**Kick-off: tracked inspection robot for explosive atmospheres**

Gas and chemical plants send people into Zone 1 areas several times a shift to look, listen and smell for leaks. Our customers want a small tracked robot to make those rounds. We plan 40 a year.

**On its rounds**
- See all round, ahead, behind and in the dark; pick up hot spots and odd noises; detect hydrocarbons and two toxic gases. It reports over the mobile network or site Wi-Fi.
- Carry 5 kg of the customer's instruments on top.
- Run at 0.5 m/s for 2 hours, climb and hold on 20 degree ramps, and mount kerbs of 50 mm.
- Clear bolt heads and cable covers 20 mm high between the tracks.
- Turn round on a landing 1.25 m wide.
- Recharge unattended in the plant within 4 hours of a 2 hour round, and also from our 24 V workshop charger.

**Limits**
- At most 700 mm wide, 1,050 long and 700 high.
- At most 95 kg without the instruments. If it dies, four people carry it on two 20 mm bars, or a hoist takes it.
- Outdoors, -20 to 40 C, in rain and mud.
- Zone 1, IIB T4, to IEC 60079. Any housing that may have to contain an explosion must pass a 12 bar pressure test.
- An emergency stop that no single fault can defeat. It must not roll away without power.

**Money and making**

Build cost is to stay under EUR 40,000, most of which certified bought parts will take. Tooling for the whole robot may cost EUR 10,000. We are a sheet-metal and machining shop with a welding bay. We have no furnace for large parts.

---

**1. What the ramp and the landing ask of the tracks**

I size for 95 kg plus 5 kg of instruments. A 20 degree ramp needs 100 x 9.81 x sin 20 = 336 N. The sprocket has 16 pockets at 40 mm pitch, so a track pulls at a radius of 640 / 2π = 102 mm, and each side needs 17 N m.

Turning on the spot is harder. With 620 mm between axles and rubber on dry concrete (friction 0.9), the tracks resist with 0.9 x 981 x 0.62 / 4 = 137 N m. Over a gauge of 545 mm that is 251 N, or 26 N m a side; 5% rolling resistance makes it 28. Turning on the ramp takes about 44.

**2. Small strong housings in a light hull**

A purged hull would need a gas supply on board and a fresh purge after each opening. A single flameproof hull would put 12 bar on a bay of 456 x 444 mm: 243 kN on its lid. The electronics lid alone, 300 x 210 at its seal, sees 76 kN. So battery, electronics, drives, cameras and turret each get their own housing, and the hull is drained sheet metal.

**3. Two drives that lie crosswise**

From the hull side to its connector plate a drive unit is 364 mm long. Two on one axle need 728, but a 700 mm robot with 75 mm tracks has only 550 between them. So the rear module drives the left track and the front one the right, and each carries the other track's idler. The two modules are identical, one turned half round.

- **Torque:** 0.64 N m x 64 x 0.8 = 33 N m continuous against 28; the reducer's 50 peak covers 44.
- **Speed:** 3,000 / 64 = 47 rpm, which gives 0.5 m/s.
- **Holding:** a spring-applied 1 N m brake gives 64 N m at the wheel against 17.
- **Shaft:** 50 N m in its 20 mm end gives 32 MPa before the keyway's notch.
- **Bearings:** half the weight on one wheel (490 N) and 600 N of track tension make 775 N, 45 mm outside the outer 6205. With 43 between bearings that one carries 1.6 kN. A turn adds up to 441 N sideways at the road, 113 below the axis, which raises it to 2.5 kN, far below its static rating of nearly 8.
- **Idler axle:** in the same turn its root bends with 76 N m, which on 25 mm gives 49 MPa.

**4. A round tube for the pressure**

A tube of 130 x 2 mm in 316 bears 1.2 x 130 / 4 = 39 MPa. A flat wall of that width and thickness would see over 2,000. The caps' spigots give a flame path of 25 mm behind the O-ring. The shaft runs in a 25 mm path with 0.2 play.

**5. Tracks that survive mud and kerbs**

At 0.5 m/s I do without sprung rollers, which would collect mud. Acetal shoes sit 2 mm above the lower run and back it where a kerb lifts it. The sprocket's pockets are deep gullets that empty through 16 ports in the inner wheel half.

Two jack screws push the front module forward until each run has 300 N. At peak torque the pull is 50 / 0.102 = 490 N, so the slack run keeps about 55. Ten millimetres of forward travel takes up 1% of the 1,880 mm track.

**6. Cases: cast, not milled**

An electronics case milled from solid would start as a 32 kg block. Three sand patterns (two cases and one ribbed lid) should fit the tooling budget. The foundry must deliver A356 in the T6 temper, since we cannot treat it.

The 9 mm battery floor sees about 0.4 x 1.2 x 146² / 9² = 126 MPa against a yield of 165; 7 mm would see 209. The electronics lid has 24 M8 screws with a mean load of 3.2 kN, the battery lid 18. Tightened to 12 kN and with prying, the worst carries an estimated 15 kN; they yield at 22.

**7. Covers that leave turret and gas detector standing**

A single cover would take turret and gas detector off with it. Instead a black arch stands on the track guards and carries them. The hood slides off backward and the nose forward. All are 2 mm 5052 with rolled shoulders. Moulded covers would spend the tooling money, and large plastic faces can hold a charge.

The customer's instruments stand on the hood's deck, which rests on the arch. Taken as a beam fixed at both ends, 200 mm of the arch's 2 mm sheet would sag 50 x 600³ / (192 x 70,000 x 133) = 6 mm under their 50 N. So two channels, 380 mm long and 25 deep, are welded under it. Only 110 mm of sheet then bends on each side, by 25 x 110³ / (12 x 70,000 x 133) = 0.3 mm; with the give of channels and legs it stays under 1. Four M6 nuts in the channels, 300 x 125 mm apart, take the instruments' screws through the hood's deck.

The hull sides are 5 mm plate with a 22 mm eye at each end for the carrying bars.

**8. Power, stopping and cables**

The pack holds 24 x 15 = 360 Wh; two hours at 120 W take 240. It lies low on the belly plate beside an induction receiver of 5 A. The stop button has two channels, either of which cuts the drives and drops the brakes. Down the ramp at most 336 x 0.5 x 0.8 = 134 W comes back; a full pack refuses it, and the resistor takes 31² / 6.8 = 141 W.

No cable crosses a moving joint. Cables enter the flameproof housings through barrier glands, Ex d sockets or isolating antenna couplers. Service loops let hood and nose lie 700 mm away, the nose once its two cameras are unplugged, and the belly plate drop 250.

**Bought:** tracks, motors, reducers, brakes, encoders, bearings, seals, pack, receiver, servo drives, computer, router, cameras, lamps, detectors, glands and sockets.

**Making**
- *Sheet 5052:* laser, brake and rolls; hull, arch, hood and nose are TIG welded, then powder coated with bonding spots masked.
- *Turned 6061:* caps, carriers, hubs, wheels and pods. Spigot and inner bearing seat or axle bore are cut in one chucking.
- *Turned stainless:* 316 for shafts and rings; hardened, ground 420 where seals run.
- *Drive tubes:* sawn; the rings are bored after welding, which would pull a finished bore out of round.
- *Castings:* 1.5 degrees of draft; joint faces and entries milled.

**Assembly**
1. Press in nuts and studs as the hull is welded, then coat it.
2. Build each drive unit on the bench, run it, slide it into its tube and close the caps.
3. Lift the modules into the hull's slots from below and shim them.
4. Fit hubs, inner wheel halves, sprockets, tracks and outer halves. Tension the tracks, then tighten the front module through holes in the wheels.
5. Fit the closed electronics case on dampers and plug it in.
6. Fit arch, turret, detectors, nose and hood.
7. Raise the belly plate with the battery. It comes out the same way for service.

**Check against the brief**

The added lamps, stiffer lids and second brake transistor called for below are not yet in the model that follows, and hold up its release.
- *Size:* met, 627 x 913 x 598 mm over screw heads, window guard and antenna, where 700 x 1,050 x 700 is allowed.
- *Mass:* 75 kg budgeted, but a group-by-group estimate gives about 86. Both are under 95, but leave out the added lamps and the heavier lids; to be weighed with them.
- *Sensing and radio:* four cameras (one thermal), a microphone, three gas detectors, LTE and Wi-Fi cover the list, except to the sides and behind in the dark: missed, as both lamps face forward. Lamp pods must be added behind and on both sides; three of 5 W take 30 Wh more a round and stretch recharging to 3 hours. Their places and cable ways have to be worked out, with new glands, as the terminal box's four and all entries of the electronics case are taken. The customers have yet to name the two toxic gases, as each detector needs the cell for its own.
- *Payload 5 kg:* met by the sums above, on four M6 fixings in the arch's channels; a round with 5 kg on top is to be tested. Short screws close the fixings when nothing is carried. The instruments come off before the hood.
- *0.5 m/s:* reached at the motor's rated speed, with nothing to spare; not shown for a nearly empty pack, whose lower voltage has to be set against the motor's speed curve and then tested.
- *20 degrees, holding:* torque and brakes are enough at 100 kg, but the tracks need a friction of tan 20 = 0.36, so a muddy ramp is to be tested.
- *Two hours:* met in mild weather, as 135 W with the added lamps take 270 of the 360 Wh. At -20 C the pack must still give three quarters of its charge and feed its warmer, which has to be worked out from its data; a round with many ramps or in frost is to be tested.
- *Recharge:* 10 Ah at 5 A, less about 1.3 A for the electronics, takes 2.7 hours. The charger's taper is to be tested. The pad that the robot parks on, certified for its zone, is still to be chosen, and how the robot finds it worked out.
- *Workshop charging:* open; the capped socket under the tail works only if the charger's plug carries the pilot that turns the socket on. An adapter lead comes with the robot, with a small 24 V plug-in supply for that pilot, which is plugged in last and pulled out first, since the lead's charger end is live from the pack while it is on. The charger's voltage is to be checked against the pack.
- *20 mm obstacles:* met; apart from the trailing earthing strap, the lowest point is the hull sides beside the front axle, nearly 26 mm up.
- *50 mm kerb:* to be tested. For 136 mm between shoe and wheel only tension backs the track; how far a kerb's edge presses it in there has to be worked out first.
- *Landing:* met; it turns within 1.1 m of the 1.25, as its rounded tail corners reach 541 mm from the middle.
- *Carrying:* met by hand, with two bars through the eyes, and by hoist. A hoist lifts the same bars, since slings straight from the rear eyes would press on the hood. The bars come with the robot, in 20 mm stainless 316, 900 long. On each end a 25 x 2 tube, 125 long, keeps the sling out from the hull side, and a linch pin beyond the sling keeps all in place, the bar in its eyes too. Four slings of 1.9 m to one hook are still 319 mm from the middle where they pass the hood's upper edge, which reaches 270 there. If only two of them carry 100 kg, each lifts 490 N at 145 mm from the hull side: 71 N m, or 90 MPa in a bar that yields at 205. A proof lift is to be done.
- *Emergency stop:* two channels, but not yet proof against every single fault. If the brakes' one transistor fails closed on a ramp, the rolling motors can feed the brakes and keep them lifted. A second transistor in series must be added to the power board; then single faults are to be tested.
- *12 bar, IIB T4, -20 to 40 C, weather:* to be tested and certified. The lid joints are the weak spot: their inner edges may lift by an estimated 0.1 mm at 8 bar, on top of 0.05 of flatness, where 0.15 is allowed. That leaves no margin against escaping flame, so both lids must be made stiffer, to be worked out at some cost in mass. The electronics lid's ribs can't simply grow, as an antenna cable lies 0.5 mm above them.
- *Cost and tooling:* not costed; quotes for the certified parts and the sand patterns must be held against EUR 40,000 and 10,000 before release. Sheet covers, sand castings and two equal drives serve it.
- *Accepted:* the brakes stay on in a dead robot, so it cannot be towed.

design.py (build123d, millimetres) builds the pieces and their assembly, and ends with product, the parts list, where each made piece names the folder of its shop programs. Its other words: bodies: what moves as one, the first standing still; joins: how the copies of a body hold; joints: a tree, each at 0 in the pose drawn; couples: gears, screws, belts and cables; rolls: how it runs on the floor; cables: drawn only; order: each copy with the way it comes from, and how far; show: about six seconds of the product at work; along: threaded on before the wire is fixed; carries: the load of its use; yearly: how many are made in a year; spec: the ratings, loads, sizes and flows of such a product; drives: what moves each axis; tools: tool points with their payload; unit: two parts of one bought reducer or screw; tolerances: datums, sizes and fits that matter, by piece. Part 1 of 4:

FILE: design.py
"""Tracked inspection robot for explosive atmospheres. x runs across it, y forward, z up."""
from collections import defaultdict
from math import atan2, copysign, cos, degrees, hypot, radians, sin, tan

from build123d import *


# Running gear
WHEELBASE = 620
GAUGE = 545
WHEEL_D = 198
TRACK_W = 75
TRACK_BAND = 7
TREAD_H = 7
TREAD_W = 18
LUG_PITCH = 40
LUG_COUNT = 47
LUG_D = 18
LUG_W = 13
LUG_H = 14
POCKET_COUNT = 16
POCKET_D = 21
SPROCKET_T = 15
MUD_PORT_PCD = 156
MUD_PORT_D = 18
KEY_HOLE_D = 16  # way through the wheel to the drive module's screws
HALF_W = (TRACK_W - SPROCKET_T) / 2
WEB_T = 5
DISH_MOUTH_D = 189
DISH_FLOOR_D = 184
HUB_D = 60
WHEEL_PCD = 80
AXLE_Y = WHEELBASE / 2
AXLE_Z = WHEEL_D / 2 + TRACK_BAND + TREAD_H
TUBE_D = 130

# Cover
SKIN_T = 2
BODY_X = 310
SILL_Z = 246
DECK_Z = 490
SHOULDER_R = 80
WAIST_Y = -200  # behind this the flanks close in and the sill rises
DECK_REAR_Y = -214
DECK_FRONT_Y = 118
REAR_SLOPE = 14
FRONT_SLOPE = 27
TAIL_Y = -490
TAIL_X = 240
TAIL_SILL_Z = 312
CHEEK_Y = 235
NOSE_Y = 410
NOSE_X = 205
CORNER_R = 20
HOOD_EDGE = [(-192, SILL_Z), (-48, 405), (DECK_FRONT_Y - 4, 482)]  # y, z of the hood's front edge on the flank
NOSE_EDGE = [(-189, SILL_Z), (-160, 278), (-40, 342), (65, 358), (250, 445)]  # y, z of the nose's rear edge
HATCH_AT = 108  # down the rear slope from the deck
HATCH_SIZE = (190, 130, 16)
HATCH_OPENING = (130, 96)
HATCH_SCREW_X = 79
CONE_AT = (208, 258)  # across, and down the rear slope
STOP_AT = (175, 125)
SWITCH_AT = (195, 172)
ROD_AT = (-160, 48)  # across, and down the front slope
DECK_BAY = (-165, 72, -30)  # left, right and rear edge of the hood's opening round the instruments
HOOP_Z = DECK_Z - SKIN_T
ARCH_PLAY = 0.5  # a side, for the coats and for hood and nose to slide over the arch
ARCH_X = BODY_X - 2 * SKIN_T - ARCH_PLAY  # inside of the arch's legs
ARCH_STUDS_Y = (-75, 105)
ARCH_STUD_Z = 269
ARCH_SEATS = (6.6, 8)  # widths: the rear seat locates the arch and the front one leaves room
TURRET_Y = 42
TURRET_FOOT_D = 130
TURRET_D = 104
TURRET_H = 102
TURRET_PCD = 117
DETECTOR_X = -62
DETECTOR_L = 103
WEATHER_CAP_L = 62
DETECTOR_D = 48
DETECTOR_WAIST_D = 44
DETECTOR_H = 50
SADDLE_X = -150
SADDLE_SPAN = 76
DECK_SCREWS = [(x, y) for x in (-205, 205) for y in (-165, 80)]
RIB_SIZE = (380, 24, 25)  # length, width and depth of the channels under the arch
RIB_Y = (-180, -55)
PAYLOAD_X = (-150, 150)
PAYLOAD_SCREWS = [(x, y) for x in PAYLOAD_X for y in RIB_Y]  # for the customer's instruments
DETECTOR_LEAD = (-105, TURRET_Y)
DETECTOR_BOSS = (30, 28, 12)  # its M20 x 1.5 entry: diameter, face below the axis, depth of thread
GROMMET_HOLE = 32
CHEEK_SCREWS_Y = (-120, 20, 150)
CHEEK_SCREW_Z = 267
POD_X = (-140, -46, 46, 140)  # lamp, camera, thermal camera, lamp
POD_Z = 294
POD_NOSE_D = 44
POD_PCD = 56

# Hull
HULL_X = 222
HULL_T = 3
HULL_BEND_R = 4
SIDE_T = 5
SIDE_END_R = 92
FLOOR_Z = 70
WELL_Y = 228
SHELF_Z = 190
TAIL_KNEE = (-390, SHELF_Z)
TAIL_BROW = (-455, TAIL_SILL_Z - HULL_T)
BOW_Y = 365
GUARD_Z = SILL_Z - 1
GUARD_X = 296
TENSION_TRAVEL = 13  # of the front module: 3 back and 10 forward, which takes up 1% of a track
TENSION_MIDDLE = 3.5
LIFTING_EYES = [(-426, 196), (400, 212)]  # y, z; each pair takes a carrying bar of 20, which a hoist lifts too
EYE_D = 22
GLAND_WINDOW = (80, 42)
EARTH_STRAP_AT = (-201, 60)
EARTH_STUDS = {"tail": (-100, -285), "bow": (160, 260), "floor": (-195, -10), "belly": (-120, -40)}  # each in a spot of 20 that is masked from the paint
STUD_D = 6
TOOTHED_T = 0.7
RING_LUG = (20, 1, 5.5)  # reach, thickness, barrel
JACK_X = 206
STRIP_SIZE = (370, 32)
STRIP_SCREWS_X = (-172, -93, 93, 172)
RAIL_SIZE = (240, 26, 18)
SIDE_GUARD_H = 160
SIDE_POST_L = 75
SOCKET_AT = (190, 18)  # across, and up the hull's tail from its middle
MICROPHONE_AT = (-155, -5)
SNIFFER_AT = (-5, 376)  # y, z on the black flank
SNIFFER_NOSE_D = 35
SNIFFER_L = 80
TERMINAL_BOX_Y = 290
RECEIVER_Y = -70
RECEIVER_SIZE = (150, 106, 13)  # above the belly plate
RECEIVER_FACE = (116, 96, 7)  # through the belly plate
RECEIVER_LEAD = (-45, -60)
BELLY_Y = 39
BELLY_OPENING = (312, 336)
BELLY_LAP = (25, 12)
BELLY_SCREWS_Y = (-100, 50, 150)  # uneven, so that the plate fits one way only
SKID_L = 400
SKID_T = 4
SKID_REACH = 72
SKID_NOTCH = (21, 60)  # lets the lugs by where a kerb lifts the track ahead of the shoes
SHOE_SIZE = (376, 15, 20)
SHOE_RAMP = 55
SHOE_OFFSET = 18  # from the track's middle
SHOE_GAP = 2
SHOE_SCREWS = [(x, 0) for x in (-130, 0, 130)]
SKID_Z = TRACK_BAND + TREAD_H + SHOE_GAP + SHOE_SIZE[2]
TIE_LIFT = 10
LOOP_X = (242, 282)  # the lamp cables' service loops on the track guards
TIE_Y = 10
RECEIVER_NECK = (13, 12)

# Drive module; stations are measured along its axis from the robot's middle
TUBE_WALL = 2  # 39 MPa at the test pressure
CAP_T = 9.5
SHIM_T = 0.5  # picked at assembly from 0 to 1, to suit the welded hull
CAP_STATION = HULL_X - SHIM_T - CAP_T
RING_L = 32
RING_T = 12
RING_STEP = 5  # leaves 3.8 under the cap screws' holes, where IEC 60079-1 asks for 3
RING_SLEEVE_D = 108
TUBE_L = 2 * (CAP_STATION - RING_T)
SPIGOT_D = 100  # IEC 60079-1 spigot joint, over 25 long behind the O-ring
CAP_GROOVE = (-2.5, -5.9)
CAP_PCD = 115
CAP_COUNTERBORE = (10, 5.5)
DOWEL_HOLE = (4, 8)  # H7 for an ISO 2338 m6 pin
MOUNT_PCD = 112
CAP_BOSS_D = 64
PLAY = 0.04
SPIGOT_PLAY = 0.06
SHAFT_D = 25
BEARING_D = 51.985  # seat of a 6205, M7
JOURNAL_D = 25.01  # k6
AXLE_D = 24.99  # g6
BEARING_W = 15
ABUTMENT_D = 45
FLAME_D = 30
FLAME_GAP = 0.2
COLLAR_L = 28
CIRCLIP_GROOVE = (23.9, 1.3)  # DIN 471 for a shaft of 25
SEAL_D = 32
SLEEVE_L = 10
SEAL_LEAD = 1.5
SHAFT_O_RING_SEAT = (27.4, 2.1)  # diameter, depth
SHAFT_STATION = 220
STUB_STATION = 229
WHEEL_STATION = GAUGE / 2 - SPROCKET_T / 2 - WEB_T
HUB_FLANGE = (100, 15)
HUB_L = 43
HUB_FLOOR = 23
END_PLATE_T = 4
SHAFT_ENDS = (-81, 62)
STUB_ENDS = (-26, 69)
STUB_FILLET = 0.6
SPACER_L = 25
HUB_KEY = (8, 7, 28, 43, 8.5)  # DIN 6885: width, height, length, place along the shaft, floor from the axis
COUPLING_KEY = (6, 6, 25, -66, 6.5)
COUPLING_STATION = 108
COUPLING_SIZE = (20, 36, 60)
COUPLING_SCREWS_Z = (14, 46)
REDUCER_STATION = 97
REDUCER_L = 100
CARRIER_L = CAP_STATION - RING_L - REDUCER_STATION
CARRIER_PILOT_D = 58
CARRIER_T = 10
CARRIER_FOOT_D = 82
CARRIER_PCD = 88  # leaves 3.5 between the threads and the spigot's flame path
CARRIER_WAIST_D = 56
CARRIER_HEAD_D = 99
CARRIER_KEYHOLE_Z = COUPLING_STATION + COUPLING_SCREWS_Z[1] - REDUCER_STATION
MOTOR_STATION = REDUCER_STATION - REDUCER_L
MOTOR_L = 85
BRAKE_L = 30
ENCODER_L = 20
ENCODER_STATION = MOTOR_STATION - MOTOR_L - BRAKE_L
PLATE_POST_L = 20
SOCKET_PLATE = (94, 8, 2)  # diameter, upper edge above the axis, thickness
PLATE_STATION = ENCODER_STATION - 2 - PLATE_POST_L - SOCKET_PLATE[2]
PLATE_PCD = 68
PLATE_SOCKET = (10, 4)  # neck, flange
# Sockets on the plate: angle from the top, neck, and the plug's thread, grip, diameter and length
DRIVE_LINKS = {"Motor": (180, 16, (12, 7, 17, 30)), "Hall": (120, 12, (8, 5, 11, 14)), "Encoder": (240, 12, (8, 5, 11, 14))}
RATIO = 64
BOSS_STATIONS = (-166, -128)
BOSS_HOLE_D = 25
BOSS_THREAD = 20
BOSS_H = 8

# Flameproof cases to IEC 60079-1, group IIB, each tested at 12 bar (1.5 x an explosion of 8)
# At that pressure the battery lid bears 140 MPa (6061-T6 yields at 240), the ribbed lid 105 and the cases 140 (A356-T6 yields at 165).
# The lid screws, A4-80, are tightened to 18 N m (12 kN). With prying they carry 15.3 kN at most and yield at 22; at 8 bar the joints' inner edges lift under 0.1.
TEST_BAR = 12
CASE_FLANGE = (28, 14)  # width, thickness
CASE_WALL = 11  # front and rear, where the entries are
CASE_DRAFT = 1.5
CASE_R = 14
CASE_BOSS = (16, 6)
CASE_SEAT = 8  # from the inner wall to the glands' spot faces
SPOT_D = 32
SEAL_GROOVE = (5, 3.4, 2)  # from the inner wall, width, depth
LID_SCREW_LINE = 20.5  # from the inner wall: beyond the groove the flame path is 21 to the edge and 9.5 to a screw hole
LID_RIB = (8.5, 37, 45, 8)  # width at the root, height, half length of the crest, height at the ends
LID_SPOT = (18, 1.5)  # diameter, depth
RESISTOR_AT = (0, 68)
RESISTOR_PAD = (110, 34, 4)
HIGH_ROW, LOW_ROW = -35, -67  # the entries are staggered, 41 apart
# Entries: front (1) or rear (-1) wall, x, depth under the joint face, fitting
ELECTRONICS = dict(room=(290, 200, 100), at=(0, -110, 299), end_wall=9, floor=12, cove=8, lid=8, ears=(190, 65), ear_hole=7, earths=[(-180, 56), (180, 56)], bosses=(108, 70), pads=[RESISTOR_AT], screws=(9, 5), entries={
    "right motor": (1, -117, LOW_ROW, "Power socket"), "driving camera": (1, -91, HIGH_ROW, "Control socket"),
    "right encoder": (1, -65, LOW_ROW, "Control socket"), "thermal camera": (1, -39, HIGH_ROW, "Control socket"),
    "battery": (1, -13, LOW_ROW, "Cable gland M20"), "rod": (1, 13, HIGH_ROW, "Antenna coupler"),
    "vent": (1, 39, LOW_ROW, "Breather vent"), "left cone": (1, 65, HIGH_ROW, "Antenna coupler"),
    "trunk": (1, 91, LOW_ROW, "Cable gland M20"), "right cone": (1, 117, HIGH_ROW, "Antenna coupler"),
    "left sniffer": (-1, -117, HIGH_ROW, "Cable gland"), "microphone": (-1, -91, LOW_ROW, "Cable gland"),
    "right sniffer": (-1, -65, HIGH_ROW, "Cable gland"), "charge": (-1, -39, LOW_ROW, "Cable gland"),
    "switch": (-1, -13, HIGH_ROW, "Cable gland"), "stop": (-1, 13, LOW_ROW, "Cable gland"),
    "rear camera": (-1, 39, HIGH_ROW, "Control socket"), "left encoder": (-1, 65, LOW_ROW, "Control socket"),
    "turret": (-1, 91, HIGH_ROW, "Control socket"), "left motor": (-1, 117, LOW_ROW, "Power socket")})
PACK_ROW = -40
BATTERY = dict(room=(190, 150, 78), at=(0, 100, 165), end_wall=7, floor=9, cove=3, lid=10, ears=(136, 50), ear_hole=9, earths=[], bosses=(78, 35), pads=[], screws=(6, 5), entries={
    "receiver": (-1, RECEIVER_LEAD[0], PACK_ROW, "Cable gland"), "vent": (-1, 0, PACK_ROW, "Breather vent"), "power": (-1, 45, PACK_ROW, "Battery socket")})
ENTRY_THREAD = {"Cable gland": 16, "Breather vent": 16, "Cable gland M20": 20, "Power socket": 20, "Control socket": 20, "Battery socket": 20, "Antenna coupler": 20}
ENTRY_FLATS = {16: 24, 20: 27}
ENTRY_NECK = 10
GLAND_L = 32
SOCKET_L = 14
COUPLER_L = 30
DAMPER_H = 40
POST_L = BATTERY["at"][2] - CASE_FLANGE[1] - FLOOR_Z
TRAY_T = 2
TRAY_POST_L = 60
UNIT_SIZE = (100, 90, 28)  # computer and router
SERVO_SIZE = (36, 70, 38)
BARRIER_SIZE = (22, 70, 26)
RESISTOR_SIZE = (80, 30, 16)
PACK_SIZE = (138, 112, 69)
PACK_LEDGE = (22, 24)  # depth and height of the step over its management circuit, where its sockets face up
PACK_PORT_Y = (PACK_LEDGE[0] - PACK_SIZE[1]) / 2
PACK_PLUGS = {"Pack plug": (22, (22, 10, 18)), "Pack charge plug": (-22, (12, 8, 14))}  # x, size
PACK_PLUG_NOSE = 8
PACK_PLUG_TIGHT = 0.1  # a side; with its sprung contacts it pulls out at about 30 N
UNIT_PLUG = (10, 20)  # side and length of the plugs in those units
UNIT_PORT_Z = 11
SERVO_PORT_Z = 25
# Ports: front (1) or rear (-1) face, x from the unit's middle
COMPUTER_PORTS = {"barrier": (1, -42), "driving camera": (1, -29), "CAN": (1, 10), "thermal camera": (1, 23), "gas": (1, 40), "supply": (-1, 28), "link": (-1, 42)}
ROUTER_PORTS = {"rod": (1, -42), "left cone": (1, 12), "right cone": (1, 42), "link": (-1, -42), "rear camera": (-1, -23), "turret": (-1, 29), "supply": (-1, 42)}
SERVO_PORTS = {"motor": (-1, 10), "encoder": (-1, -10), "CAN in": (1, 10), "CAN out": (1, -10)}
EX_PLUG = (20, 26, 40)  # M20 x 1 locking ring: thread, diameter, length
SIGNAL_PLUG = (8, 11, 24)  # M8 x 1
COAX_PLUG = (6.35, 9, 18)  # SMA, 1/4-36
PLUG_GRIP = 6
BOARD_SIZE = (190, 90, 1.6)
BOARD_X = 25  # the board's datum lies this far to the right of its middle
BOARD_LIFT = 8
BOARD_PLUGS = {"J1": (-50, 22), "J2": (54, 13), "J3": (38, 13), "J4": (55, -6), "J5": (50, -19), "J6": (45, -32), "J7": (18, -37), "J8": (-44, -37),
               "J9": (0, -37), "J10": (0, -22), "J12": (-80, -27), "J13": (-103, -37), "J14": (-88, -37), "J15": (55, -31), "J16": (-102, 37), "J17": (-109, 26)}
SERVO_X = 119
COMPUTER_X = 62
BARRIER_X = -128

# Pods and turret
POD_D = 66
POD_L = 52
POD_WAIST = (48, -15, -37)  # diameter, from, to
POD_BORE = 38
POD_CAP_T = 5
POD_GROOVE = (2, 4.8)
POD_SPIGOT_L = 18
POD_NOSE_L = 8
POD_EYE_D = 28
POD_LIP_Z = 4
WINDOW_SIZE = (34, 8)
WINDOW_WASHER_T = 2
WINDOW_RING = (36, 1, 7)  # thread, pitch, length; the thread shears at over 40 kN
WINDOW_RING_Z = POD_LIP_Z - WINDOW_SIZE[1] - WINDOW_WASHER_T - WINDOW_RING[2]
WINDOW_RING_SLOT = (3, 1.5)
GRID_T = 4
GRID_RINGS = (16, 22, 34)  # the eye, and the inner and outer edge of the openings round it
GRID_SPOKES = (6, 3)  # count, width
GRID_SPACER_L = 7
TURRET_BASE_T = 10
TURRET_FLOOR = 14
TURRET_FLANGE_T = 6
TURRET_BORE = 92
TURRET_GROOVE = (2, 5.4)
TURRET_SPIGOT_L = 19
TURRET_CROWN = 44  # the dome's centre above the housing's foot
TURRET_EYE_D = 34
TURRET_CEMENT_L = 11  # IEC 60079-1 asks for a cemented joint of 10 over 100 cm3
TURRET_SILL = TURRET_SPIGOT_L + 1 + TURRET_CEMENT_L
TURRET_WINDOW = [(-29, TURRET_SILL, 6), (29, TURRET_SILL, 6), (29, 48, 6), (15, 77, 6), (-15, 77, 6), (-29, 48, 6)]
SADDLE_T = 15
CLAMP_EAR_T = 9
SADDLE_HOLE_D = 7

# ISO metric threads and what goes with them
PITCH = {3: 0.5, 4: 0.7, 5: 0.8, 6: 1, 8: 1.25, 16: 1.5, 20: 1.5}
TAP_DRILL = {3: 2.5, 4: 3.3, 5: 4.2, 6: 5, 8: 6.8, 16: 14.5, 20: 18.5}
CLEAR = {3: 3.4, 4: 4.5, 5: 5.5, 6: 6.6, 8: 8.5}
RING_THREAD = (5, 9.5)  # blind threads: size, depth
CAP_THREAD = (5, 12)
END_THREAD = (8, 18)
POST_THREAD = (8, 16)
POD_THREAD = (4, 10)
MODULE_THREAD = (3, 7.5)
CLINCH_HOLE = {4: 5.4, 5: 6.4, 6: 8.7}


# ---------------------------------------------------------------- frames and sketches

FAR = 1000
REAR_FACE = Pos(0, DECK_REAR_Y, DECK_Z) * Rot(REAR_SLOPE, 0, 0)
DECK_FACE = Pos(0, 0, DECK_Z)
FRONT_FACE = Pos(0, DECK_FRONT_Y, DECK_Z) * Rot(-FRONT_SLOPE, 0, 0)
SILL_SLOPE = degrees(atan2(TAIL_SILL_Z - SILL_Z, WAIST_Y - TAIL_Y))
FLIP = Rot(180, 0, 0)
ON = (Align.CENTER, Align.CENTER, Align.MIN)
UNDER = (Align.CENTER, Align.CENTER, Align.MAX)


def ring(pcd, count, start=0, at=(0, 0)):
    """The points of a bolt circle."""
    turns = [radians(start + 360 * k / count) for k in range(count)]
    return [(at[0] + pcd / 2 * cos(a), at[1] + pcd / 2 * sin(a)) for a in turns]


def corners(x, y, at=(0, 0)):
    return [(at[0] + i * x, at[1] + j * y) for i in (-1, 1) for j in (-1, 1)]


def facing(origin, z_dir, x_dir):
    return Plane(origin, x_dir=x_dir, z_dir=z_dir).location


def outline(points, plane=Plane.XY):
    """A sketch through corners (u, v) or rounded corners (u, v, radius)."""
    if sum(p[0] * q[1] - p[1] * q[0] for p, q in zip(points, points[1:] + points[:1])) < 0:
        points = points[::-1]
    with BuildSketch(plane) as sketch:
        Polygon(*[p[:2] for p in points], align=None)
        for u, v, radius in (p for p in points if len(p) == 3):
            fillet(sketch.vertices().sort_by_distance((u, v, 0))[0], radius)
    return sketch.sketch


def circles(points, d, plane=Plane.XY):
    with BuildSketch(plane) as sketch:
        with Locations(*points):
            Circle(d / 2)
    return sketch.sketch


def windows(points, w, h, radius, plane=Plane.XY):
    with BuildSketch(plane) as sketch:
        with Locations(*points):
            RectangleRounded(w, h, radius)
    return sketch.sketch


def slots(points, length, width, angle=0, plane=Plane.XY):
    with BuildSketch(plane) as sketch:
        with Locations(*points):
            SlotOverall(length, width, rotation=angle)
    return sketch.sketch


def shoulder_prism(face, inset=SKIN_T, x=BODY_X - SKIN_T, radius=SHOULDER_R - SKIN_T):
    """The room under a stretch of the cover: its top, both shoulders and both sides."""
    with BuildPart() as room:
        extrude(outline([(-x, -FAR / 2), (x, -FAR / 2), (x, -inset, radius), (-x, -inset, radius)], Plane(face * Plane.XZ.location)), FAR / 2, both=True)
    return room.part


def end_prism(y_wide, y_end, x_end):
    """The room inside a tapered end of the cover."""
    way = 1 if y_end > y_wide else -1
    x0, x1, y1, radius = BODY_X - SKIN_T, x_end - SKIN_T, y_end - way * SKIN_T, CORNER_R - SKIN_T
    x0, y0 = 3 * x0 - 2 * x1, 3 * y_wide - 2 * y1
    with BuildPart() as room:
        extrude(outline([(-x0, y0), (x0, y0), (x1, y1, radius), (-x1, y1, radius)]), FAR)
    return room.part


def skin_faces(core, prism):
    """Those faces of a trimmed room that the sheet lies on."""
    return [f for f in core.faces() if all(prism.shell().distance_to(e @ 0.5) < 1e-3 for e in f.edges())]


def mitre(y, slope, z):
    """Where the seam between the deck and one of its slopes crosses the height z."""
    return (y + (DECK_Z - z) * tan(radians(slope / 2)), z)


def sill(y):
    """The cover's lower edge behind the waist."""
    return (y, SILL_Z + (WAIST_Y - y) * tan(radians(SILL_SLOPE)))


TURRET_SCREWS = ring(TURRET_PCD, 4, 0, (0, TURRET_Y))
SADDLE_SCREWS = [(SADDLE_X, TURRET_Y + s * SADDLE_SPAN / 2) for s in (-1, 1)]
DETECTOR_SEAT = facing((0, -DETECTOR_BOSS[1], DETECTOR_X - DETECTOR_LEAD[0]), (0, -1, 0), (1, 0, 0))
CAP_SCREWS = ring(CAP_PCD, 6)
CAP_DOWEL = [(0, CAP_PCD / 2)]
MOUNT_SCREWS = [p for p in ring(MOUNT_PCD, 6, 30) if abs(p[0]) > 1]
CARRIER_SCREWS = ring(CARRIER_PCD, 4)
FRAME_SCREWS = ring(70, 4, 45)  # 80 frame reducer and 60 frame motor
BRAKE_SCREWS = ring(48, 3)
ENCODER_SCREWS = ring(46, 2, 90)
PLATE_SOCKETS = {name: ring(PLATE_PCD, 1, angle)[0] for name, (angle, *_) in DRIVE_LINKS.items()}
WHEEL_SCREWS = ring(WHEEL_PCD, 4, 45)
KEY_HOLES = ring(MOUNT_PCD, 4)
MUD_PORTS = ring(MUD_PORT_PCD, POCKET_COUNT)
POD_SCREWS = ring(POD_PCD, 3, 90)
POD_CAP_SCREWS = ring(52, 3, 30)
MODULE_SCREWS = ring(27, 2)
PANORAMA_SCREWS = ring(62, 2, 45)
TURRET_HOLES = ring(TURRET_PCD, 4, 45)
SIDE_POSTS = corners(150, 25)
BELLY_SCREWS = [(s * (BELLY_OPENING[0] / 2 + 14), y) for s in (-1, 1) for y in BELLY_SCREWS_Y]
RECEIVER_SCREWS = corners(68, 36)
TERMINAL_BOX_SCREWS = corners(45, 47)
SNIFFER_SCREWS = [(-37, 0), (37, 0)]
BOARD_SCREWS = [(x, y) for x in (-115, -65, 65) for y in (-40, 40)]
TRAY_POSTS = corners(62, 54)
SERVO_SCREWS = BARRIER_SCREWS = [(0, -41), (0, 41)]
RESISTOR_SCREWS = [(-46, 0), (46, 0)]
COMPUTER_SCREWS = [(-14, 51), (14, -51)]
GLANDS_X = -sum(BOSS_STATIONS) / 2
EARTH_AT = (205, ELECTRONICS["at"][1])
TAIL_WAY = Vector(0, TAIL_BROW[0] - TAIL_KNEE[0], TAIL_BROW[1] - TAIL_KNEE[1]).normalized()
TAIL_FACE = facing((0, (TAIL_BROW[0] + TAIL_KNEE[0]) / 2, (TAIL_BROW[1] + TAIL_KNEE[1]) / 2), Vector(1, 0, 0).cross(TAIL_WAY), (1, 0, 0))
STRIP_Y = (TAIL_Y + SKIN_T + STRIP_SIZE[1] / 2, NOSE_Y - SKIN_T - STRIP_SIZE[1] / 2)


def shifted(points, x, y):
    return [(u + x, v + y) for u, v in points]


def turned(points):
    """The half section of a round piece, through (diameter, z) or (diameter, z, chamfer)."""
    spots, out = [Vector(p[0] / 2, p[1]) for p in points], []
    for k, (p, spot) in enumerate(zip(points, spots)):
        ends = (spots[k - 1], spots[(k + 1) % len(spots)])
        out += [spot + (end - spot).normalized() * p[2] for end in ends] if len(p) == 3 else [spot]
    return outline([(v.X, v.Y) for v in out], Plane.XZ)


def bent(points, t, radius, plane):
    """The section of a folded sheet that lies to the left of a line of corners."""
    spots = [Vector(p) for p in points]
    ways = [(b - a).normalized() for a, b in zip(spots, spots[1:])]
    near, far = [], []
    for k, spot in enumerate(spots):
        a, b = ways[max(k - 1, 0)], ways[min(k, len(ways) - 1)]
        other = spot + Vector(-a.Y - b.Y, a.X + b.X) * (t / (1 + a.dot(b)))
        radii = () if a is b else (radius + t, radius) if a.cross(b).Z > 0 else (radius, radius + t)
        near.append((spot.X, spot.Y, *radii[:1]))
        far.append((other.X, other.Y, *radii[1:]))
    return outline(near + far[::-1], plane)


def pierce(points, d, plane=Plane.XY, depth=FAR):
    """Cuts round holes through the piece in hand, to both sides of the plane."""
    extrude(circles(points, d, plane), depth, both=True, mode=Mode.SUBTRACT)


def keyway(key):
    """Width and reach from the axis of a hub's keyway, DIN 6885 with a sliding fit."""
    width, height, _, _, floor = key
    return width + 0.06, floor + height + 0.3


def drill_depth(m, depth):
    """How deep the tap drill's point goes for a blind thread."""
    return depth + 3 * PITCH[m] + 0.3 * TAP_DRILL[m]


def tap(points, m, depth, place=Pos()):
    """Cuts blind tapped holes down from a face of the piece in hand."""
    core, tip = TAP_DRILL[m], -drill_depth(m, depth)
    with BuildPart(mode=Mode.PRIVATE) as hole:
        revolve(turned([(0, 0), (m, 0), (m, -depth), (core, -depth), (core, tip + 0.3 * core), (0, tip)]), Axis.Z)
    add([place * Pos(*p) * hole.part for p in points], mode=Mode.SUBTRACT)


# ---------------------------------------------------------------- cover

def make_hood_middle():
    prism, brow = shoulder_prism(DECK_FACE), DECK_Z - SHOULDER_R - 5
    with BuildPart() as core:
        add(prism)
        extrude(outline([(WAIST_Y, SILL_Z), *HOOD_EDGE, mitre(DECK_FRONT_Y, -FRONT_SLOPE, DECK_Z), mitre(DECK_REAR_Y, REAR_SLOPE, DECK_Z),
                         mitre(DECK_REAR_Y, REAR_SLOPE, brow)], Plane.YZ), FAR, both=True, mode=Mode.INTERSECT)
        add(end_prism(WAIST_Y, TAIL_Y, TAIL_X), mode=Mode.INTERSECT)
    with BuildPart() as part:
        thicken(skin_faces(core, prism), SKIN_T)
        deck = Plane(DECK_FACE)
        extrude(circles(DECK_SCREWS + PAYLOAD_SCREWS, 7.5, deck), -SKIN_T, mode=Mode.SUBTRACT)
        left, right, rear = DECK_BAY  # the hood slides off backward and leaves turret and gas detector standing
        extrude(outline([(left, FAR), (left, rear, 12), (right, rear, 12), (right, FAR)], deck), -SKIN_T, mode=Mode.SUBTRACT)
    return part.part


def make_hood_slope():
    prism = shoulder_prism(REAR_FACE)
    with BuildPart() as core:
        add(prism)
        add(end_prism(WAIST_Y, TAIL_Y, TAIL_X), mode=Mode.INTERSECT)
        extrude(outline([mitre(DECK_REAR_Y, REAR_SLOPE, FAR), mitre(DECK_REAR_Y, REAR_SLOPE, DECK_Z - SHOULDER_R + 2), (TAIL_Y - 50, 380), (TAIL_Y - 50, FAR)], Plane.YZ),
                FAR, both=True, mode=Mode.INTERSECT)
    with BuildPart() as part:
        thicken(skin_faces(core, prism), SKIN_T)
        slope = Plane(REAR_FACE)
        extrude(windows([(0, -HATCH_AT)], *HATCH_OPENING, 10, slope), -SKIN_T, mode=Mode.SUBTRACT)
        extrude(circles([(s * HATCH_SCREW_X, -HATCH_AT) for s in (-1, 1)], 7.1, slope), -SKIN_T, mode=Mode.SUBTRACT)
        extrude(circles([(s * CONE_AT[0], -CONE_AT[1]) for s in (-1, 1)], 12.5, slope), -SKIN_T, mode=Mode.SUBTRACT)
        extrude(circles([(x, -y) for x, y in (STOP_AT, SWITCH_AT)], 22.5, slope), -SKIN_T, mode=Mode.SUBTRACT)  # IEC 60947-5-1 panel holes
    return part.part


def make_hood_tail():
    prism = end_prism(WAIST_Y, TAIL_Y, TAIL_X)
    with BuildPart() as core:
        add(prism)
        add(shoulder_prism(REAR_FACE), mode=Mode.INTERSECT)
        extrude(outline([sill(WAIST_Y - 0.3), sill(TAIL_Y - 50), (TAIL_Y - 50, FAR), (WAIST_Y - 0.3, FAR)], Plane.YZ), FAR, both=True, mode=Mode.INTERSECT)
    with BuildPart() as part:
        thicken(skin_faces(core, prism), SKIN_T)
    return part.part


def make_nose_shell():
    prism = shoulder_prism(FRONT_FACE)
    with BuildPart() as core:
        add(prism)
        extrude(outline([*NOSE_EDGE, (FAR, NOSE_EDGE[-1][1]), (FAR, SILL_Z)], Plane.YZ), FAR, both=True, mode=Mode.INTERSECT)
        with BuildPart(mode=Mode.SUBTRACT):
            extrude(outline([(-FAR, CHEEK_Y - 20), (FAR, CHEEK_Y - 20), (FAR, FAR), (-FAR, FAR)]), FAR)
            add(end_prism(CHEEK_Y, NOSE_Y, NOSE_X), mode=Mode.SUBTRACT)
    with BuildPart() as part:
        thicken(skin_faces(core, prism), SKIN_T)
        extrude(circles([(y, CHEEK_SCREW_Z) for y in CHEEK_SCREWS_Y], 7.5, Plane.YZ), FAR, both=True, mode=Mode.SUBTRACT)
    return part.part


def make_nose_front():
    prism = end_prism(CHEEK_Y, NOSE_Y, NOSE_X)
    with BuildPart() as core:
        add(prism)
        add(shoulder_prism(FRONT_FACE), mode=Mode.INTERSECT)
        extrude(outline([(CHEEK_Y + 0.3, SILL_Z), (FAR, SILL_Z), (FAR, FAR), (CHEEK_Y + 0.3, FAR)], Plane.YZ), FAR, both=True, mode=Mode.INTERSECT)
    with BuildPart() as part:
        thicken(skin_faces(core, prism), SKIN_T)
        panel = Plane.XZ.offset(-NOSE_Y)
        extrude(circles([(x, POD_Z) for x in POD_X], POD_NOSE_D + 1, panel), SKIN_T, mode=Mode.SUBTRACT)
        extrude(circles([p for x in POD_X for p in ring(POD_PCD, 3, 90, (x, POD_Z))], 4.5, panel), SKIN_T, mode=Mode.SUBTRACT)
    return part.part


def make_deck_hoop():
    """The black arch under the hood: it carries the deck's instruments and shows between hood and nose."""
    prism = shoulder_prism(DECK_FACE, 2 * SKIN_T, ARCH_X)
    with BuildPart() as core:
        add(prism)
        extrude(outline([(WAIST_Y + 6, SILL_Z), mitre(DECK_FRONT_Y, -FRONT_SLOPE, SILL_Z), mitre(DECK_FRONT_Y, -FRONT_SLOPE, DECK_Z), (WAIST_Y + 6, DECK_Z)], Plane.YZ),
                FAR, both=True, mode=Mode.INTERSECT)
    with BuildPart() as part:
        thicken(skin_faces(core, prism), SKIN_T)
        top = Plane(DECK_FACE).offset(-SKIN_T)
        extrude(circles(DECK_SCREWS + TURRET_SCREWS + SADDLE_SCREWS, CLINCH_HOLE[6], top), -SKIN_T, mode=Mode.SUBTRACT)
        extrude(circles(PAYLOAD_SCREWS, 7.5, top), -SKIN_T, mode=Mode.SUBTRACT)  # way to the nuts in the ribs
        extrude(circles([(0, TURRET_Y)], 34, top), -SKIN_T, mode=Mode.SUBTRACT)  # way for the turret's gland and plug
        extrude(circles([DETECTOR_LEAD], GROMMET_HOLE, top), -SKIN_T, mode=Mode.SUBTRACT)  # way for the gas detector's plug
        extrude(windows([(-95, -120), (95, -120)], 160, 90, 20, top), -SKIN_T, mode=Mode.SUBTRACT)
        pierce([(y, CHEEK_SCREW_Z) for y in CHEEK_SCREWS_Y[:2]], 8.5, Plane.YZ)
        pierce([(ARCH_STUDS_Y[0], ARCH_STUD_Z)], STUD_D, Plane.YZ)  # flush studs
        pierce([SNIFFER_AT], SNIFFER_NOSE_D + 1, Plane.YZ)  # the toxic gas detectors' sensors lie flush in the outside air
        pierce(shifted(SNIFFER_SCREWS, *SNIFFER_AT), 5, Plane.YZ)  # flush studs
    return part.part


def make_deck_rib():
    """A channel that stiffens the arch under the customer's instruments and holds the nuts for their screws."""
    length, width, depth = RIB_SIZE
    with BuildPart() as part:
        extrude(bent([(width / 2, -depth), (width / 2, 0), (-width / 2, 0), (-width / 2, -depth)], SKIN_T, SKIN_T, Plane.YZ), length / 2, both=True)
        pierce([(x, 0) for x in PAYLOAD_X], CLINCH_HOLE[6])
    return part.part


def make_visor():
    prism = shoulder_prism(FRONT_FACE, 2 * SKIN_T, ARCH_X)
    with BuildPart() as core:
        add(prism)
        extrude(outline([mitre(DECK_FRONT_Y, -FRONT_SLOPE, SILL_Z), (175, SILL_Z), (300, DECK_Z), mitre(DECK_FRONT_Y, -FRONT_SLOPE, DECK_Z)], Plane.YZ),
                FAR, both=True, mode=Mode.INTERSECT)
    with BuildPart() as part:
        thicken(skin_faces(core, prism), SKIN_T)
        extrude(circles([ROD_AT], 12.5, Plane(FRONT_FACE)), -2 * SKIN_T, mode=Mode.SUBTRACT)
        pierce([(CHEEK_SCREWS_Y[2], CHEEK_SCREW_Z)], 8.5, Plane.YZ)
        pierce([(ARCH_STUDS_Y[1], ARCH_STUD_Z)], STUD_D, Plane.YZ)  # flush studs
    return part.part


def make_service_hatch():
    w, d, h = HATCH_SIZE
    with BuildPart() as part:
        for plane, span, length in ((Plane.XZ, w, d), (Plane.YZ, d, w)):
            extrude(bent([(span / 2, 0), (span / 2, h), (-span / 2, h), (-span / 2, 0)], SKIN_T, SKIN_T, plane), length / 2 - 2 * SKIN_T - 1, both=True)
        pierce([(s * HATCH_SCREW_X, 0) for s in (-1, 1)], 6)
    return part.part


def make_sill_strip():
    with BuildPart() as part:
        extrude(windows([(0, 0)], *STRIP_SIZE, 3), HULL_T)
        pierce([(x, 0) for x in STRIP_SCREWS_X], CLINCH_HOLE[6])
        pierce([(0, 0)], STUD_D)  # earth stud of hood or nose
    return part.part


def make_grip_rail():
    length, leg, drop = RAIL_SIZE
    with BuildPart() as part:
        extrude(bent([(leg - 14, 0), (-14, 0), (-14, -drop)], SKIN_T, SKIN_T, Plane.YZ), length / 2, both=True)
        pierce([(x, 0) for x in STRIP_SCREWS_X[1:3]], 7)
    return part.part


# ---------------------------------------------------------------- hull

def make_hull_side():
    """Drawn flat: x runs forward and y up. The drive modules rise into the two open slots."""
    top, rear, front, throat = GUARD_Z - HULL_T, TAIL_BROW[0] - 5, AXLE_Y + TENSION_MIDDLE, CAP_BOSS_D + 1
    with BuildPart() as part:
        with BuildSketch():
            add(outline([(rear, sill(rear)[1] - SILL_Z + top), (TAIL_KNEE[0] - 8, SHELF_Z), (TAIL_KNEE[0] - 8, AXLE_Z), (-AXLE_Y, FLOOR_Z - 8), (AXLE_Y, FLOOR_Z - 8),
                         (BOW_Y + 7, AXLE_Z), (BOW_Y + 7, top, 5), (WAIST_Y, top)]))
            add(circles([(-AXLE_Y, AXLE_Z), (AXLE_Y, AXLE_Z)], 2 * SIDE_END_R))
            for y, z in LIFTING_EYES:
                add(slots([(y - copysign(EYE_D, y), z)], 4 * EYE_D, 2 * EYE_D))
            add(circles(LIFTING_EYES, EYE_D), mode=Mode.SUBTRACT)
            add(circles([(-AXLE_Y, AXLE_Z)], throat), mode=Mode.SUBTRACT)
            add(slots([(front, AXLE_Z)], throat + TENSION_TRAVEL, throat), mode=Mode.SUBTRACT)
            with Locations((-AXLE_Y, 0), (front, 0)):
                Rectangle(throat, 2 * AXLE_Z, mode=Mode.SUBTRACT)
            add(circles(shifted(MOUNT_SCREWS, -AXLE_Y, AXLE_Z), 9), mode=Mode.SUBTRACT)
            add(slots(shifted(MOUNT_SCREWS, front, AXLE_Z), 9 + TENSION_TRAVEL, 9), mode=Mode.SUBTRACT)
            add(circles(shifted(SIDE_POSTS, 0, AXLE_Z), CLINCH_HOLE[5]), mode=Mode.SUBTRACT)
        extrude(amount=SIDE_T)
    return part.part


def make_hull_floor():
    with BuildPart() as part:
        extrude(bent([(-WELL_Y, SHELF_Z), (-WELL_Y, FLOOR_Z), (WELL_Y, FLOOR_Z), (WELL_Y, SHELF_Z)], HULL_T, HULL_BEND_R, Plane.YZ), HULL_X, both=True)
        pierce([(s * JACK_X, AXLE_Z) for s in (-1, 1)], CLINCH_HOLE[6], Plane.XZ.offset(-WELL_Y), 5)
        extrude(windows([(0, BELLY_Y)], *BELLY_OPENING, 15), FAR, mode=Mode.SUBTRACT)
        pierce([*BELLY_SCREWS, EARTH_STRAP_AT], CLINCH_HOLE[6])
        pierce([EARTH_STUDS["floor"]], STUD_D)
        pierce(corners(200, 195), 12)  # drains
    return part.part


def make_belly_plate():
    """Carries the battery and the charge receiver, which come out downward with it."""
    with BuildPart() as part:
        extrude(windows([(0, BELLY_Y)], *[size + 2 * lap for size, lap in zip(BELLY_OPENING, BELLY_LAP)], 15), HULL_T)
        pierce(BELLY_SCREWS, 7.5)
        pierce([EARTH_STUDS["belly"]], STUD_D)
        pierce(corners(*BATTERY["ears"], BATTERY["at"]), 9)
        pierce(shifted(RECEIVER_SCREWS, 0, RECEIVER_Y), CLINCH_HOLE[5])
        extrude(windows([(0, RECEIVER_Y)], RECEIVER_FACE[0] + 2, RECEIVER_FACE[1] + 2, 13), HULL_T, mode=Mode.SUBTRACT)
    return part.part


def make_skid_bracket():
    """Backs the track's lower run where a kerb or a pipe lifts it. x runs along the track and y outward."""
    with BuildPart() as part:
        extrude(bent([(0, FLOOR_Z + 10), (0, SKID_Z), (SKID_REACH, SKID_Z)], SKID_T, 1.5 * SKID_T, Plane.YZ), SKID_L / 2, both=True)
        for s in (-1, 1):
            pierce(shifted(SHOE_SCREWS, 0, GAUGE / 2 + s * SHOE_OFFSET - HULL_X - SIDE_T), 4.8)
            extrude(slots([(s * SKID_L / 2, GAUGE / 2 - HULL_X - SIDE_T)], 2 * SKID_NOTCH[1], SKID_NOTCH[0]), FAR, mode=Mode.SUBTRACT)
    return part.part


def make_skid_shoe():
    length, width, height = SHOE_SIZE
    lead = height / 2 * tan(radians(SHOE_RAMP))
    with BuildPart() as part:
        extrude(outline([(i * (length / 2 + j * lead), j * height / 2) for i, j in ((-1, -1), (1, -1), (1, 1), (-1, 1))], Plane.XZ), width / 2, both=True)
        pierce(SHOE_SCREWS, 4)
    return part.part


def make_module_shim():
    with BuildPart() as part:
        with BuildSketch():
            Circle(TUBE_D / 2)
            add(slots([(0, TUBE_D / 2)], TUBE_D + CAP_BOSS_D + 2, CAP_BOSS_D + 2, 90), mode=Mode.SUBTRACT)
            fillet(vertices().group_by(Axis.Y)[-1], 3)
        extrude(amount=SHIM_T)
        pierce(MOUNT_SCREWS, 10)
    return part.part


def make_hull_tail():
    with BuildPart() as part:
        extrude(bent([(TAIL_Y + SKIN_T + 1, TAIL_BROW[1]), TAIL_BROW, TAIL_KNEE, (HULL_T - WELL_Y, SHELF_Z)], HULL_T, HULL_BEND_R, Plane.YZ), HULL_X, both=True)
        pierce([(x, STRIP_Y[0]) for x in STRIP_SCREWS_X], 7.5)
        pierce([EARTH_STUDS["tail"]], STUD_D)
        pierce([(0, 0)], POD_NOSE_D + 1, Plane(TAIL_FACE), 5)
        pierce(POD_SCREWS, CLEAR[4], Plane(TAIL_FACE), 5)
        pierce([SOCKET_AT, MICROPHONE_AT], 22.5, Plane(TAIL_FACE), 5)
        extrude(windows([(GLANDS_X, -AXLE_Y)], *GLAND_WINDOW, 15), FAR, mode=Mode.SUBTRACT)  # the module's glands and plugs rise through it
    return part.part


def make_hull_bow():
    lip, end = SILL_Z - HULL_T, NOSE_Y - SKIN_T - 1
    with BuildPart() as part:
        extrude(bent([(WELL_Y - HULL_T, SHELF_Z), (BOW_Y, SHELF_Z), (BOW_Y, lip), (end, lip)], HULL_T, HULL_BEND_R, Plane.YZ), HULL_X, both=True)
        for s in (-1, 1):
            extrude(outline([(s * HULL_X, BOW_Y + 14), (s * HULL_X, end), (s * (NOSE_X - 3), end)]), FAR, mode=Mode.SUBTRACT)
        pierce([(x, STRIP_Y[1]) for x in STRIP_SCREWS_X], 7.5)
        pierce([EARTH_STUDS["bow"]], STUD_D)
        pierce(shifted(TERMINAL_BOX_SCREWS, 0, TERMINAL_BOX_Y), CLINCH_HOLE[5])
        extrude(windows([(-GLANDS_X, AXLE_Y + TENSION_MIDDLE)], GLAND_WINDOW[0], GLAND_WINDOW[1] + TENSION_TRAVEL, 15), FAR, mode=Mode.SUBTRACT)
    return part.part


def make_right_track_guard():
    under, rear, front, ledge = GUARD_Z - HULL_T, TAIL_Y + 6, 345, ELECTRONICS["ears"][0] - 18
    top, seat, middle = CHEEK_SCREW_Z + 14, ARCH_STUD_Z - STUD_D / 2, ELECTRONICS["at"][1]
    with BuildPart() as part:
        extrude(bent([(rear, sill(rear)[1] - SILL_Z + under), (WAIST_Y, under), (front, under)], HULL_T, HULL_BEND_R, Plane.YZ.offset(HULL_X)), GUARD_X - HULL_X)
        ramp = Plane(Pos(0, WAIST_Y, under) * Rot(-SILL_SLOPE, 0, 0))
        extrude(outline([(GUARD_X, -25), (GUARD_X, -300), (HULL_X + 10, -300)], ramp), 5, both=True, mode=Mode.SUBTRACT)
        extrude(outline([(GUARD_X, CHEEK_Y), (GUARD_X, front), (HULL_X + 10, front)]), FAR, mode=Mode.SUBTRACT)
        extrude(outline([(HULL_X, middle - 80), (ledge, middle - 80, 10), (ledge, middle + 80, 10), (HULL_X, middle + 80)], Plane.XY.offset(under)), HULL_T)
        extrude(bent([(GUARD_X, under), (ARCH_X, under), (ARCH_X, top)], HULL_T, HULL_BEND_R, Plane.XZ.offset(-CHEEK_SCREWS_Y[-1] - 20)),
                CHEEK_SCREWS_Y[-1] - CHEEK_SCREWS_Y[0] + 40)
        pierce([(y, CHEEK_SCREW_Z) for y in CHEEK_SCREWS_Y], CLINCH_HOLE[6], Plane.YZ)
        for y, width in zip(ARCH_STUDS_Y, ARCH_SEATS):  # the arch's studs drop into these seats
            edge = [(width / 2, seat, STUD_D / 2), (width / 2, top - 4), (width / 2 + 5, top + 1)]
            extrude(outline([(y + s * u, *rest) for s in (-1, 1) for u, *rest in edge[::s]], Plane.YZ), FAR, mode=Mode.SUBTRACT)
        pierce([*corners(*ELECTRONICS["ears"], ELECTRONICS["at"])[2:], EARTH_AT], CLINCH_HOLE[6])
    return part.part


def make_left_track_guard():
    right = make_right_track_guard()
    with BuildPart() as part:
        mirror(right, Plane.YZ)
    return part.part


def make_side_guard():
    """Closes the track's loop between the wheels. Drawn flat: x runs forward and y up."""
    with BuildPart() as part:
        with BuildSketch():
            Rectangle(470, SIDE_GUARD_H)
            add(circles([(-AXLE_Y, 0), (AXLE_Y, 0)], WHEEL_D + 10), mode=Mode.SUBTRACT)
            fillet(vertices(), 2)
        extrude(amount=SKIN_T)
        pierce(SIDE_POSTS, 6)
    return part.part


# ---------------------------------------------------------------- drive module

def make_drive_tube():
    with BuildPart() as part:
        Cylinder(TUBE_D / 2, TUBE_L)
        Hole(TUBE_D / 2 - TUBE_WALL)
        extrude(circles([(0, z) for z in BOSS_STATIONS], BOSS_HOLE_D, Plane.YZ), TUBE_D, mode=Mode.SUBTRACT)
    return part.part


def make_tube_ring(stock=0):
    """stock: what stays in the bore until the ring is welded to its tube."""
    bore, step, back = SPIGOT_D - 2 * stock, TUBE_D - 2 * TUBE_WALL - 0.4, -RING_T - RING_STEP
    with BuildPart() as part:
        revolve(turned([(bore, 0, 1 + stock), (TUBE_D, 0, 0.5), (TUBE_D, -RING_T), (step, -RING_T), (step, back, 1), (RING_SLEEVE_D, back),
                        (RING_SLEEVE_D, -RING_L, 0.5), (bore, -RING_L, 0.5 + stock)]), Axis.Z)
        tap(CAP_SCREWS, *RING_THREAD)
        pierce(CAP_DOWEL, DOWEL_HOLE[0], depth=DOWEL_HOLE[1])
    return part.part


def make_gland_boss():
    with BuildPart() as part:
        revolve(turned([(BOSS_THREAD, BOSS_H), (28, BOSS_H, 0.5), (28, 0), (BOSS_HOLE_D - 0.2, 0), (BOSS_HOLE_D - 0.2, -5, 0.5), (BOSS_THREAD, -5)]), Axis.Z)
    return part.part


def groove(d, floor, start, end):
    return [(d, start), (floor, start), (floor, end), (d, end)]


def o_ring_seat(z, way, stock=0):
    """The step in the mouth of a bore for the O-ring that seals along its shaft, from the bore outward."""
    d, depth = SHAFT_O_RING_SEAT
    return [(SHAFT_D - 2 * stock, z - way * depth, 0.3 + stock), (d, z - way * depth), (d, z, 0.3)]


def cap_outside(boss_z):
    """Boss, flange, O-ring groove and spigot, which both caps share."""
    d = SPIGOT_D - SPIGOT_PLAY
    return [(CAP_BOSS_D, boss_z, 1), (CAP_BOSS_D, CAP_T), (TUBE_D, CAP_T, 1), (TUBE_D, 0, 0.5), (d, 0), *groove(d, SPIGOT_D - 4, *CAP_GROOVE), (d, -RING_L, 1)]


def cap_holes():
    with Locations(*[(x, y, CAP_T) for x, y in CAP_SCREWS]):
        CounterBoreHole(CLEAR[5] / 2, CAP_COUNTERBORE[0] / 2, CAP_COUNTERBORE[1])
    extrude(circles(MOUNT_SCREWS, 8), CAP_T, mode=Mode.SUBTRACT)
    pierce(CAP_DOWEL, DOWEL_HOLE[0] + 0.2)


def make_driven_cap():
    outer = SHAFT_STATION - CAP_STATION
    inner, end, boss = outer - COLLAR_L + 0.2, outer - COLLAR_L - BEARING_W, outer + BEARING_W + 8
    with BuildPart() as part:
        revolve(turned([*cap_outside(boss), (CARRIER_PILOT_D - PLAY, -RING_L), (CARRIER_PILOT_D - PLAY, end, 0.5),
                        (BEARING_D, end, 0.5), (BEARING_D, inner), (ABUTMENT_D, inner), (ABUTMENT_D, inner + 0.8), (FLAME_D, inner + 0.8, 0.4),
                        (FLAME_D, outer - 1, 0.4), (ABUTMENT_D, outer - 1), (ABUTMENT_D, outer), (BEARING_D, outer), (BEARING_D, boss, 1)]), Axis.Z)
        cap_holes()
        tap(CARRIER_SCREWS, *CAP_THREAD, Pos(0, 0, -RING_L) * FLIP)
    return part.part


def make_idle_cap():
    boss = STUB_STATION - CAP_STATION
    with BuildPart() as part:
        revolve(turned([*cap_outside(boss), (90, -RING_L, 0.5), (90, -CAP_T), (SHAFT_D, -CAP_T, 0.5), *o_ring_seat(boss, 1)]), Axis.Z)
        cap_holes()
    return part.part


def circlip_groove(d, z, way):
    return groove(d, CIRCLIP_GROOVE[0], z, z + CIRCLIP_GROOVE[1] * way)

def make_drive_shaft():
    (tail, nose), inner, stub = SHAFT_ENDS, -COLLAR_L - BEARING_W, COUPLING_SIZE[0] - PLAY
    with BuildPart() as part:
        revolve(turned([(0, nose), (SHAFT_D - PLAY, nose, 1), (SHAFT_D - PLAY, BEARING_W), (JOURNAL_D, BEARING_W - 0.4), (JOURNAL_D, 0), (FLAME_D - FLAME_GAP, 0, 0.3),
                        (FLAME_D - FLAME_GAP, -COLLAR_L, 0.3), (JOURNAL_D, -COLLAR_L), *circlip_groove(JOURNAL_D, inner, -1), (JOURNAL_D, inner - 5, 0.5),
                        (stub, inner - 5, 1), (stub, tail, 1), (0, tail)]), Axis.Z)
        for width, _, length, z, floor in (HUB_KEY, COUPLING_KEY):
            extrude(slots([(0, z)], length, width, 90, Plane.YZ.offset(floor)), 10, mode=Mode.SUBTRACT)
        tap([(0, 0)], *END_THREAD, Pos(0, 0, nose))
    return part.part


def seal_land(stock):
    """A lip seal's land to DIN 3760, 50 HRC and plunge ground without lead, and its lead-in; stock is left for the grinding."""
    d = SEAL_D + 2 * stock
    return [(d, 0, 0.3 + stock), (d, SLEEVE_L - SEAL_LEAD - 2 * stock), (SEAL_D - SEAL_LEAD, SLEEVE_L)]


def make_stub_axle(stock=0):
    spigot, journal = SHAFT_D - PLAY + 2 * stock, AXLE_D + 2 * stock
    (tail, nose), clip = STUB_ENDS, SLEEVE_L + 2 * BEARING_W + SPACER_L
    with BuildPart() as part:
        revolve(turned([(0, tail), (spigot, tail, 0.5 + stock), (spigot, 0), *seal_land(stock), (journal, SLEEVE_L),
                        *circlip_groove(journal, clip, 1), (journal, nose, 0.5 + stock), (0, nose)]), Axis.Z)
        fillet([edges().filter_by(GeomType.CIRCLE).sort_by_distance((AXLE_D / 2, 0, z))[0] for z in (0, SLEEVE_L)], STUB_FILLET)
        tap([(0, 0)], *END_THREAD, Pos(0, 0, tail) * FLIP)
    return part.part


def sleeve(bore, d, length, edge=0.5):
    with BuildPart() as part:
        revolve(turned([(bore, 0, edge), (d, 0, edge), (d, length, edge), (bore, length, edge)]), Axis.Z)
    return part.part


def make_seal_sleeve(stock=0):
    with BuildPart() as part:
        revolve(turned([*o_ring_seat(0, -1, stock), *seal_land(stock), (SHAFT_D - 2 * stock, SLEEVE_L, 0.3 + stock)]), Axis.Z)
    return part.part


def make_bearing_spacer():
    return sleeve(SHAFT_D + 0.2, SEAL_D, SPACER_L)


def make_shaft_end_plate():
    return sleeve(CLEAR[8], 36, END_PLATE_T, 0.3)


def make_coupling():
    (bore, d, length), (width, reach) = COUPLING_SIZE, keyway(COUPLING_KEY)
    with BuildPart() as part:
        revolve(turned([(bore, 0, 0.8), (d, 0, 1), (d, length, 1), (bore, length, 0.8)]), Axis.Z)
        Box(reach, width, length, align=(Align.MIN, Align.CENTER, Align.MIN), mode=Mode.SUBTRACT)
        extrude(circles([(0, z) for z in COUPLING_SCREWS_Z], 6, Plane.XZ), d, mode=Mode.SUBTRACT)
    return part.part


def make_motor_carrier():
    top, t, foot, waist, head = CARRIER_L, CARRIER_T, CARRIER_FOOT_D, CARRIER_WAIST_D, CARRIER_HEAD_D
    with BuildPart() as part:
        revolve(turned([(60, 0, 0.5), (foot, 0, 0.5), (foot, t), (waist, t), (waist, top - t), (head, top - t), (head, top, 0.5),
                        (CARRIER_PILOT_D, top, 0.5), (CARRIER_PILOT_D, top - 4), (46, top - 4), (46, 4), (60, 4)]), Axis.Z)
        extrude(circles(FRAME_SCREWS, CLEAR[6]), t, mode=Mode.SUBTRACT)
        extrude(circles(FRAME_SCREWS, 9, Plane.XY.offset(top)), -t, mode=Mode.SUBTRACT)  # way for the driver to the reducer's screws
        extrude(circles(CARRIER_SCREWS, CLEAR[5], Plane.XY.offset(top)), -t, mode=Mode.SUBTRACT)
        extrude(circles([(0, CARRIER_KEYHOLE_Z)], 10, Plane.XZ), 40, mode=Mode.SUBTRACT)  # way to the coupling's set screw
    return part.part


def make_socket_plate():
    """Holds the sockets of motor, Hall sensors and encoder toward the tube's idle end; the tails from the glands pass over it."""
    d, top, t = SOCKET_PLATE
    with BuildPart() as part:
        with BuildSketch():
            Circle(d / 2)
            split(bisect_by=Plane.YZ.offset(top), keep=Keep.BOTTOM)
            fillet(vertices().group_by(Axis.X)[-1], 4)
        extrude(amount=t)
        pierce(ENCODER_SCREWS, 3.6)
        for name, (_, m, _) in DRIVE_LINKS.items():
            pierce([PLATE_SOCKETS[name]], m + 0.3)
    return part.part


# ---------------------------------------------------------------- wheels

def hub_outside():
    d, t = HUB_FLANGE
    return [(d, -t, 1), (d, 0, 0.5), (HUB_D - SPIGOT_PLAY, 0), (HUB_D - SPIGOT_PLAY, HUB_L, 1), (BEARING_D, HUB_L, 0.5)]


def make_drive_hub():
    t, (width, reach) = HUB_FLANGE[1], keyway(HUB_KEY)
    with BuildPart() as part:
        revolve(turned([*hub_outside(), (BEARING_D, HUB_FLOOR), (SHAFT_D, HUB_FLOOR, 0.5), (SHAFT_D, -t, 0.5)]), Axis.Z)
        Box(reach, width, FAR, align=(Align.MIN, Align.CENTER, Align.CENTER), mode=Mode.SUBTRACT)
        pierce(WHEEL_SCREWS, 8)
    return part.part


def make_idler_hub():
    inner = STUB_STATION + SLEEVE_L + BEARING_W - WHEEL_STATION
    end = inner - BEARING_W - 8
    with BuildPart() as part:
        revolve(turned([*hub_outside(), (BEARING_D, inner + SPACER_L - 0.2), (ABUTMENT_D, inner + SPACER_L - 0.2), (ABUTMENT_D, inner), (BEARING_D, inner),
                        (BEARING_D, end, 1), (66, end, 1), (66, -HUB_FLANGE[1])]), Axis.Z)
        pierce(WHEEL_SCREWS, 8)
    return part.part


def make_hub_cap():
    tight = BEARING_D + 0.095
    with BuildPart() as part:
        revolve(turned([(22, 5), (HUB_D, 5, 1.5), (HUB_D, 0), (tight, 0), (tight, -7, 0.5), (47, -7), (47, 2), (22, 2)]), Axis.Z)
    return part.part


def make_wheel_half():
    with BuildPart() as part:
        revolve(turned([(HUB_D, 0, 1), (WHEEL_D, 0, 2), (WHEEL_D, HALF_W, 1), (DISH_MOUTH_D, HALF_W), (DISH_FLOOR_D, WEB_T, 3), (HUB_D, WEB_T, 0.6)]), Axis.Z)
        pierce(WHEEL_SCREWS, CLEAR[8])
        pierce(KEY_HOLES, KEY_HOLE_D)  # shut by plugs of the wheel's colour
    return part.part


def make_inner_wheel_half():
    """What the lugs press into the sprocket's gullets leaves by these ports and falls out of the dish."""
    half = make_wheel_half()
    with BuildPart() as part:
        add(half)
        pierce(MUD_PORTS, MUD_PORT_D)
    return part.part


def make_sprocket():
    with BuildPart() as part:
        with BuildSketch():
            Circle(WHEEL_D / 2)
            with PolarLocations(WHEEL_D / 2, POCKET_COUNT):
                SlotOverall(WHEEL_D - MUD_PORT_PCD + MUD_PORT_D, POCKET_D, mode=Mode.SUBTRACT)  # gullets, down to the mud ports
            with PolarLocations(WHEEL_D / 2, len(KEY_HOLES)):
                SlotCenterToCenter(WHEEL_D - MOUNT_PCD, POCKET_D, mode=Mode.SUBTRACT)  # four run on to the key holes
            fillet([v for v in vertices() if hypot(v.X, v.Y) > WHEEL_D / 2 - 0.01], 2)
            Circle(HUB_D / 2 + 0.25, mode=Mode.SUBTRACT)
        extrude(amount=SPROCKET_T)
        pierce(WHEEL_SCREWS, CLEAR[8])
    return part.part
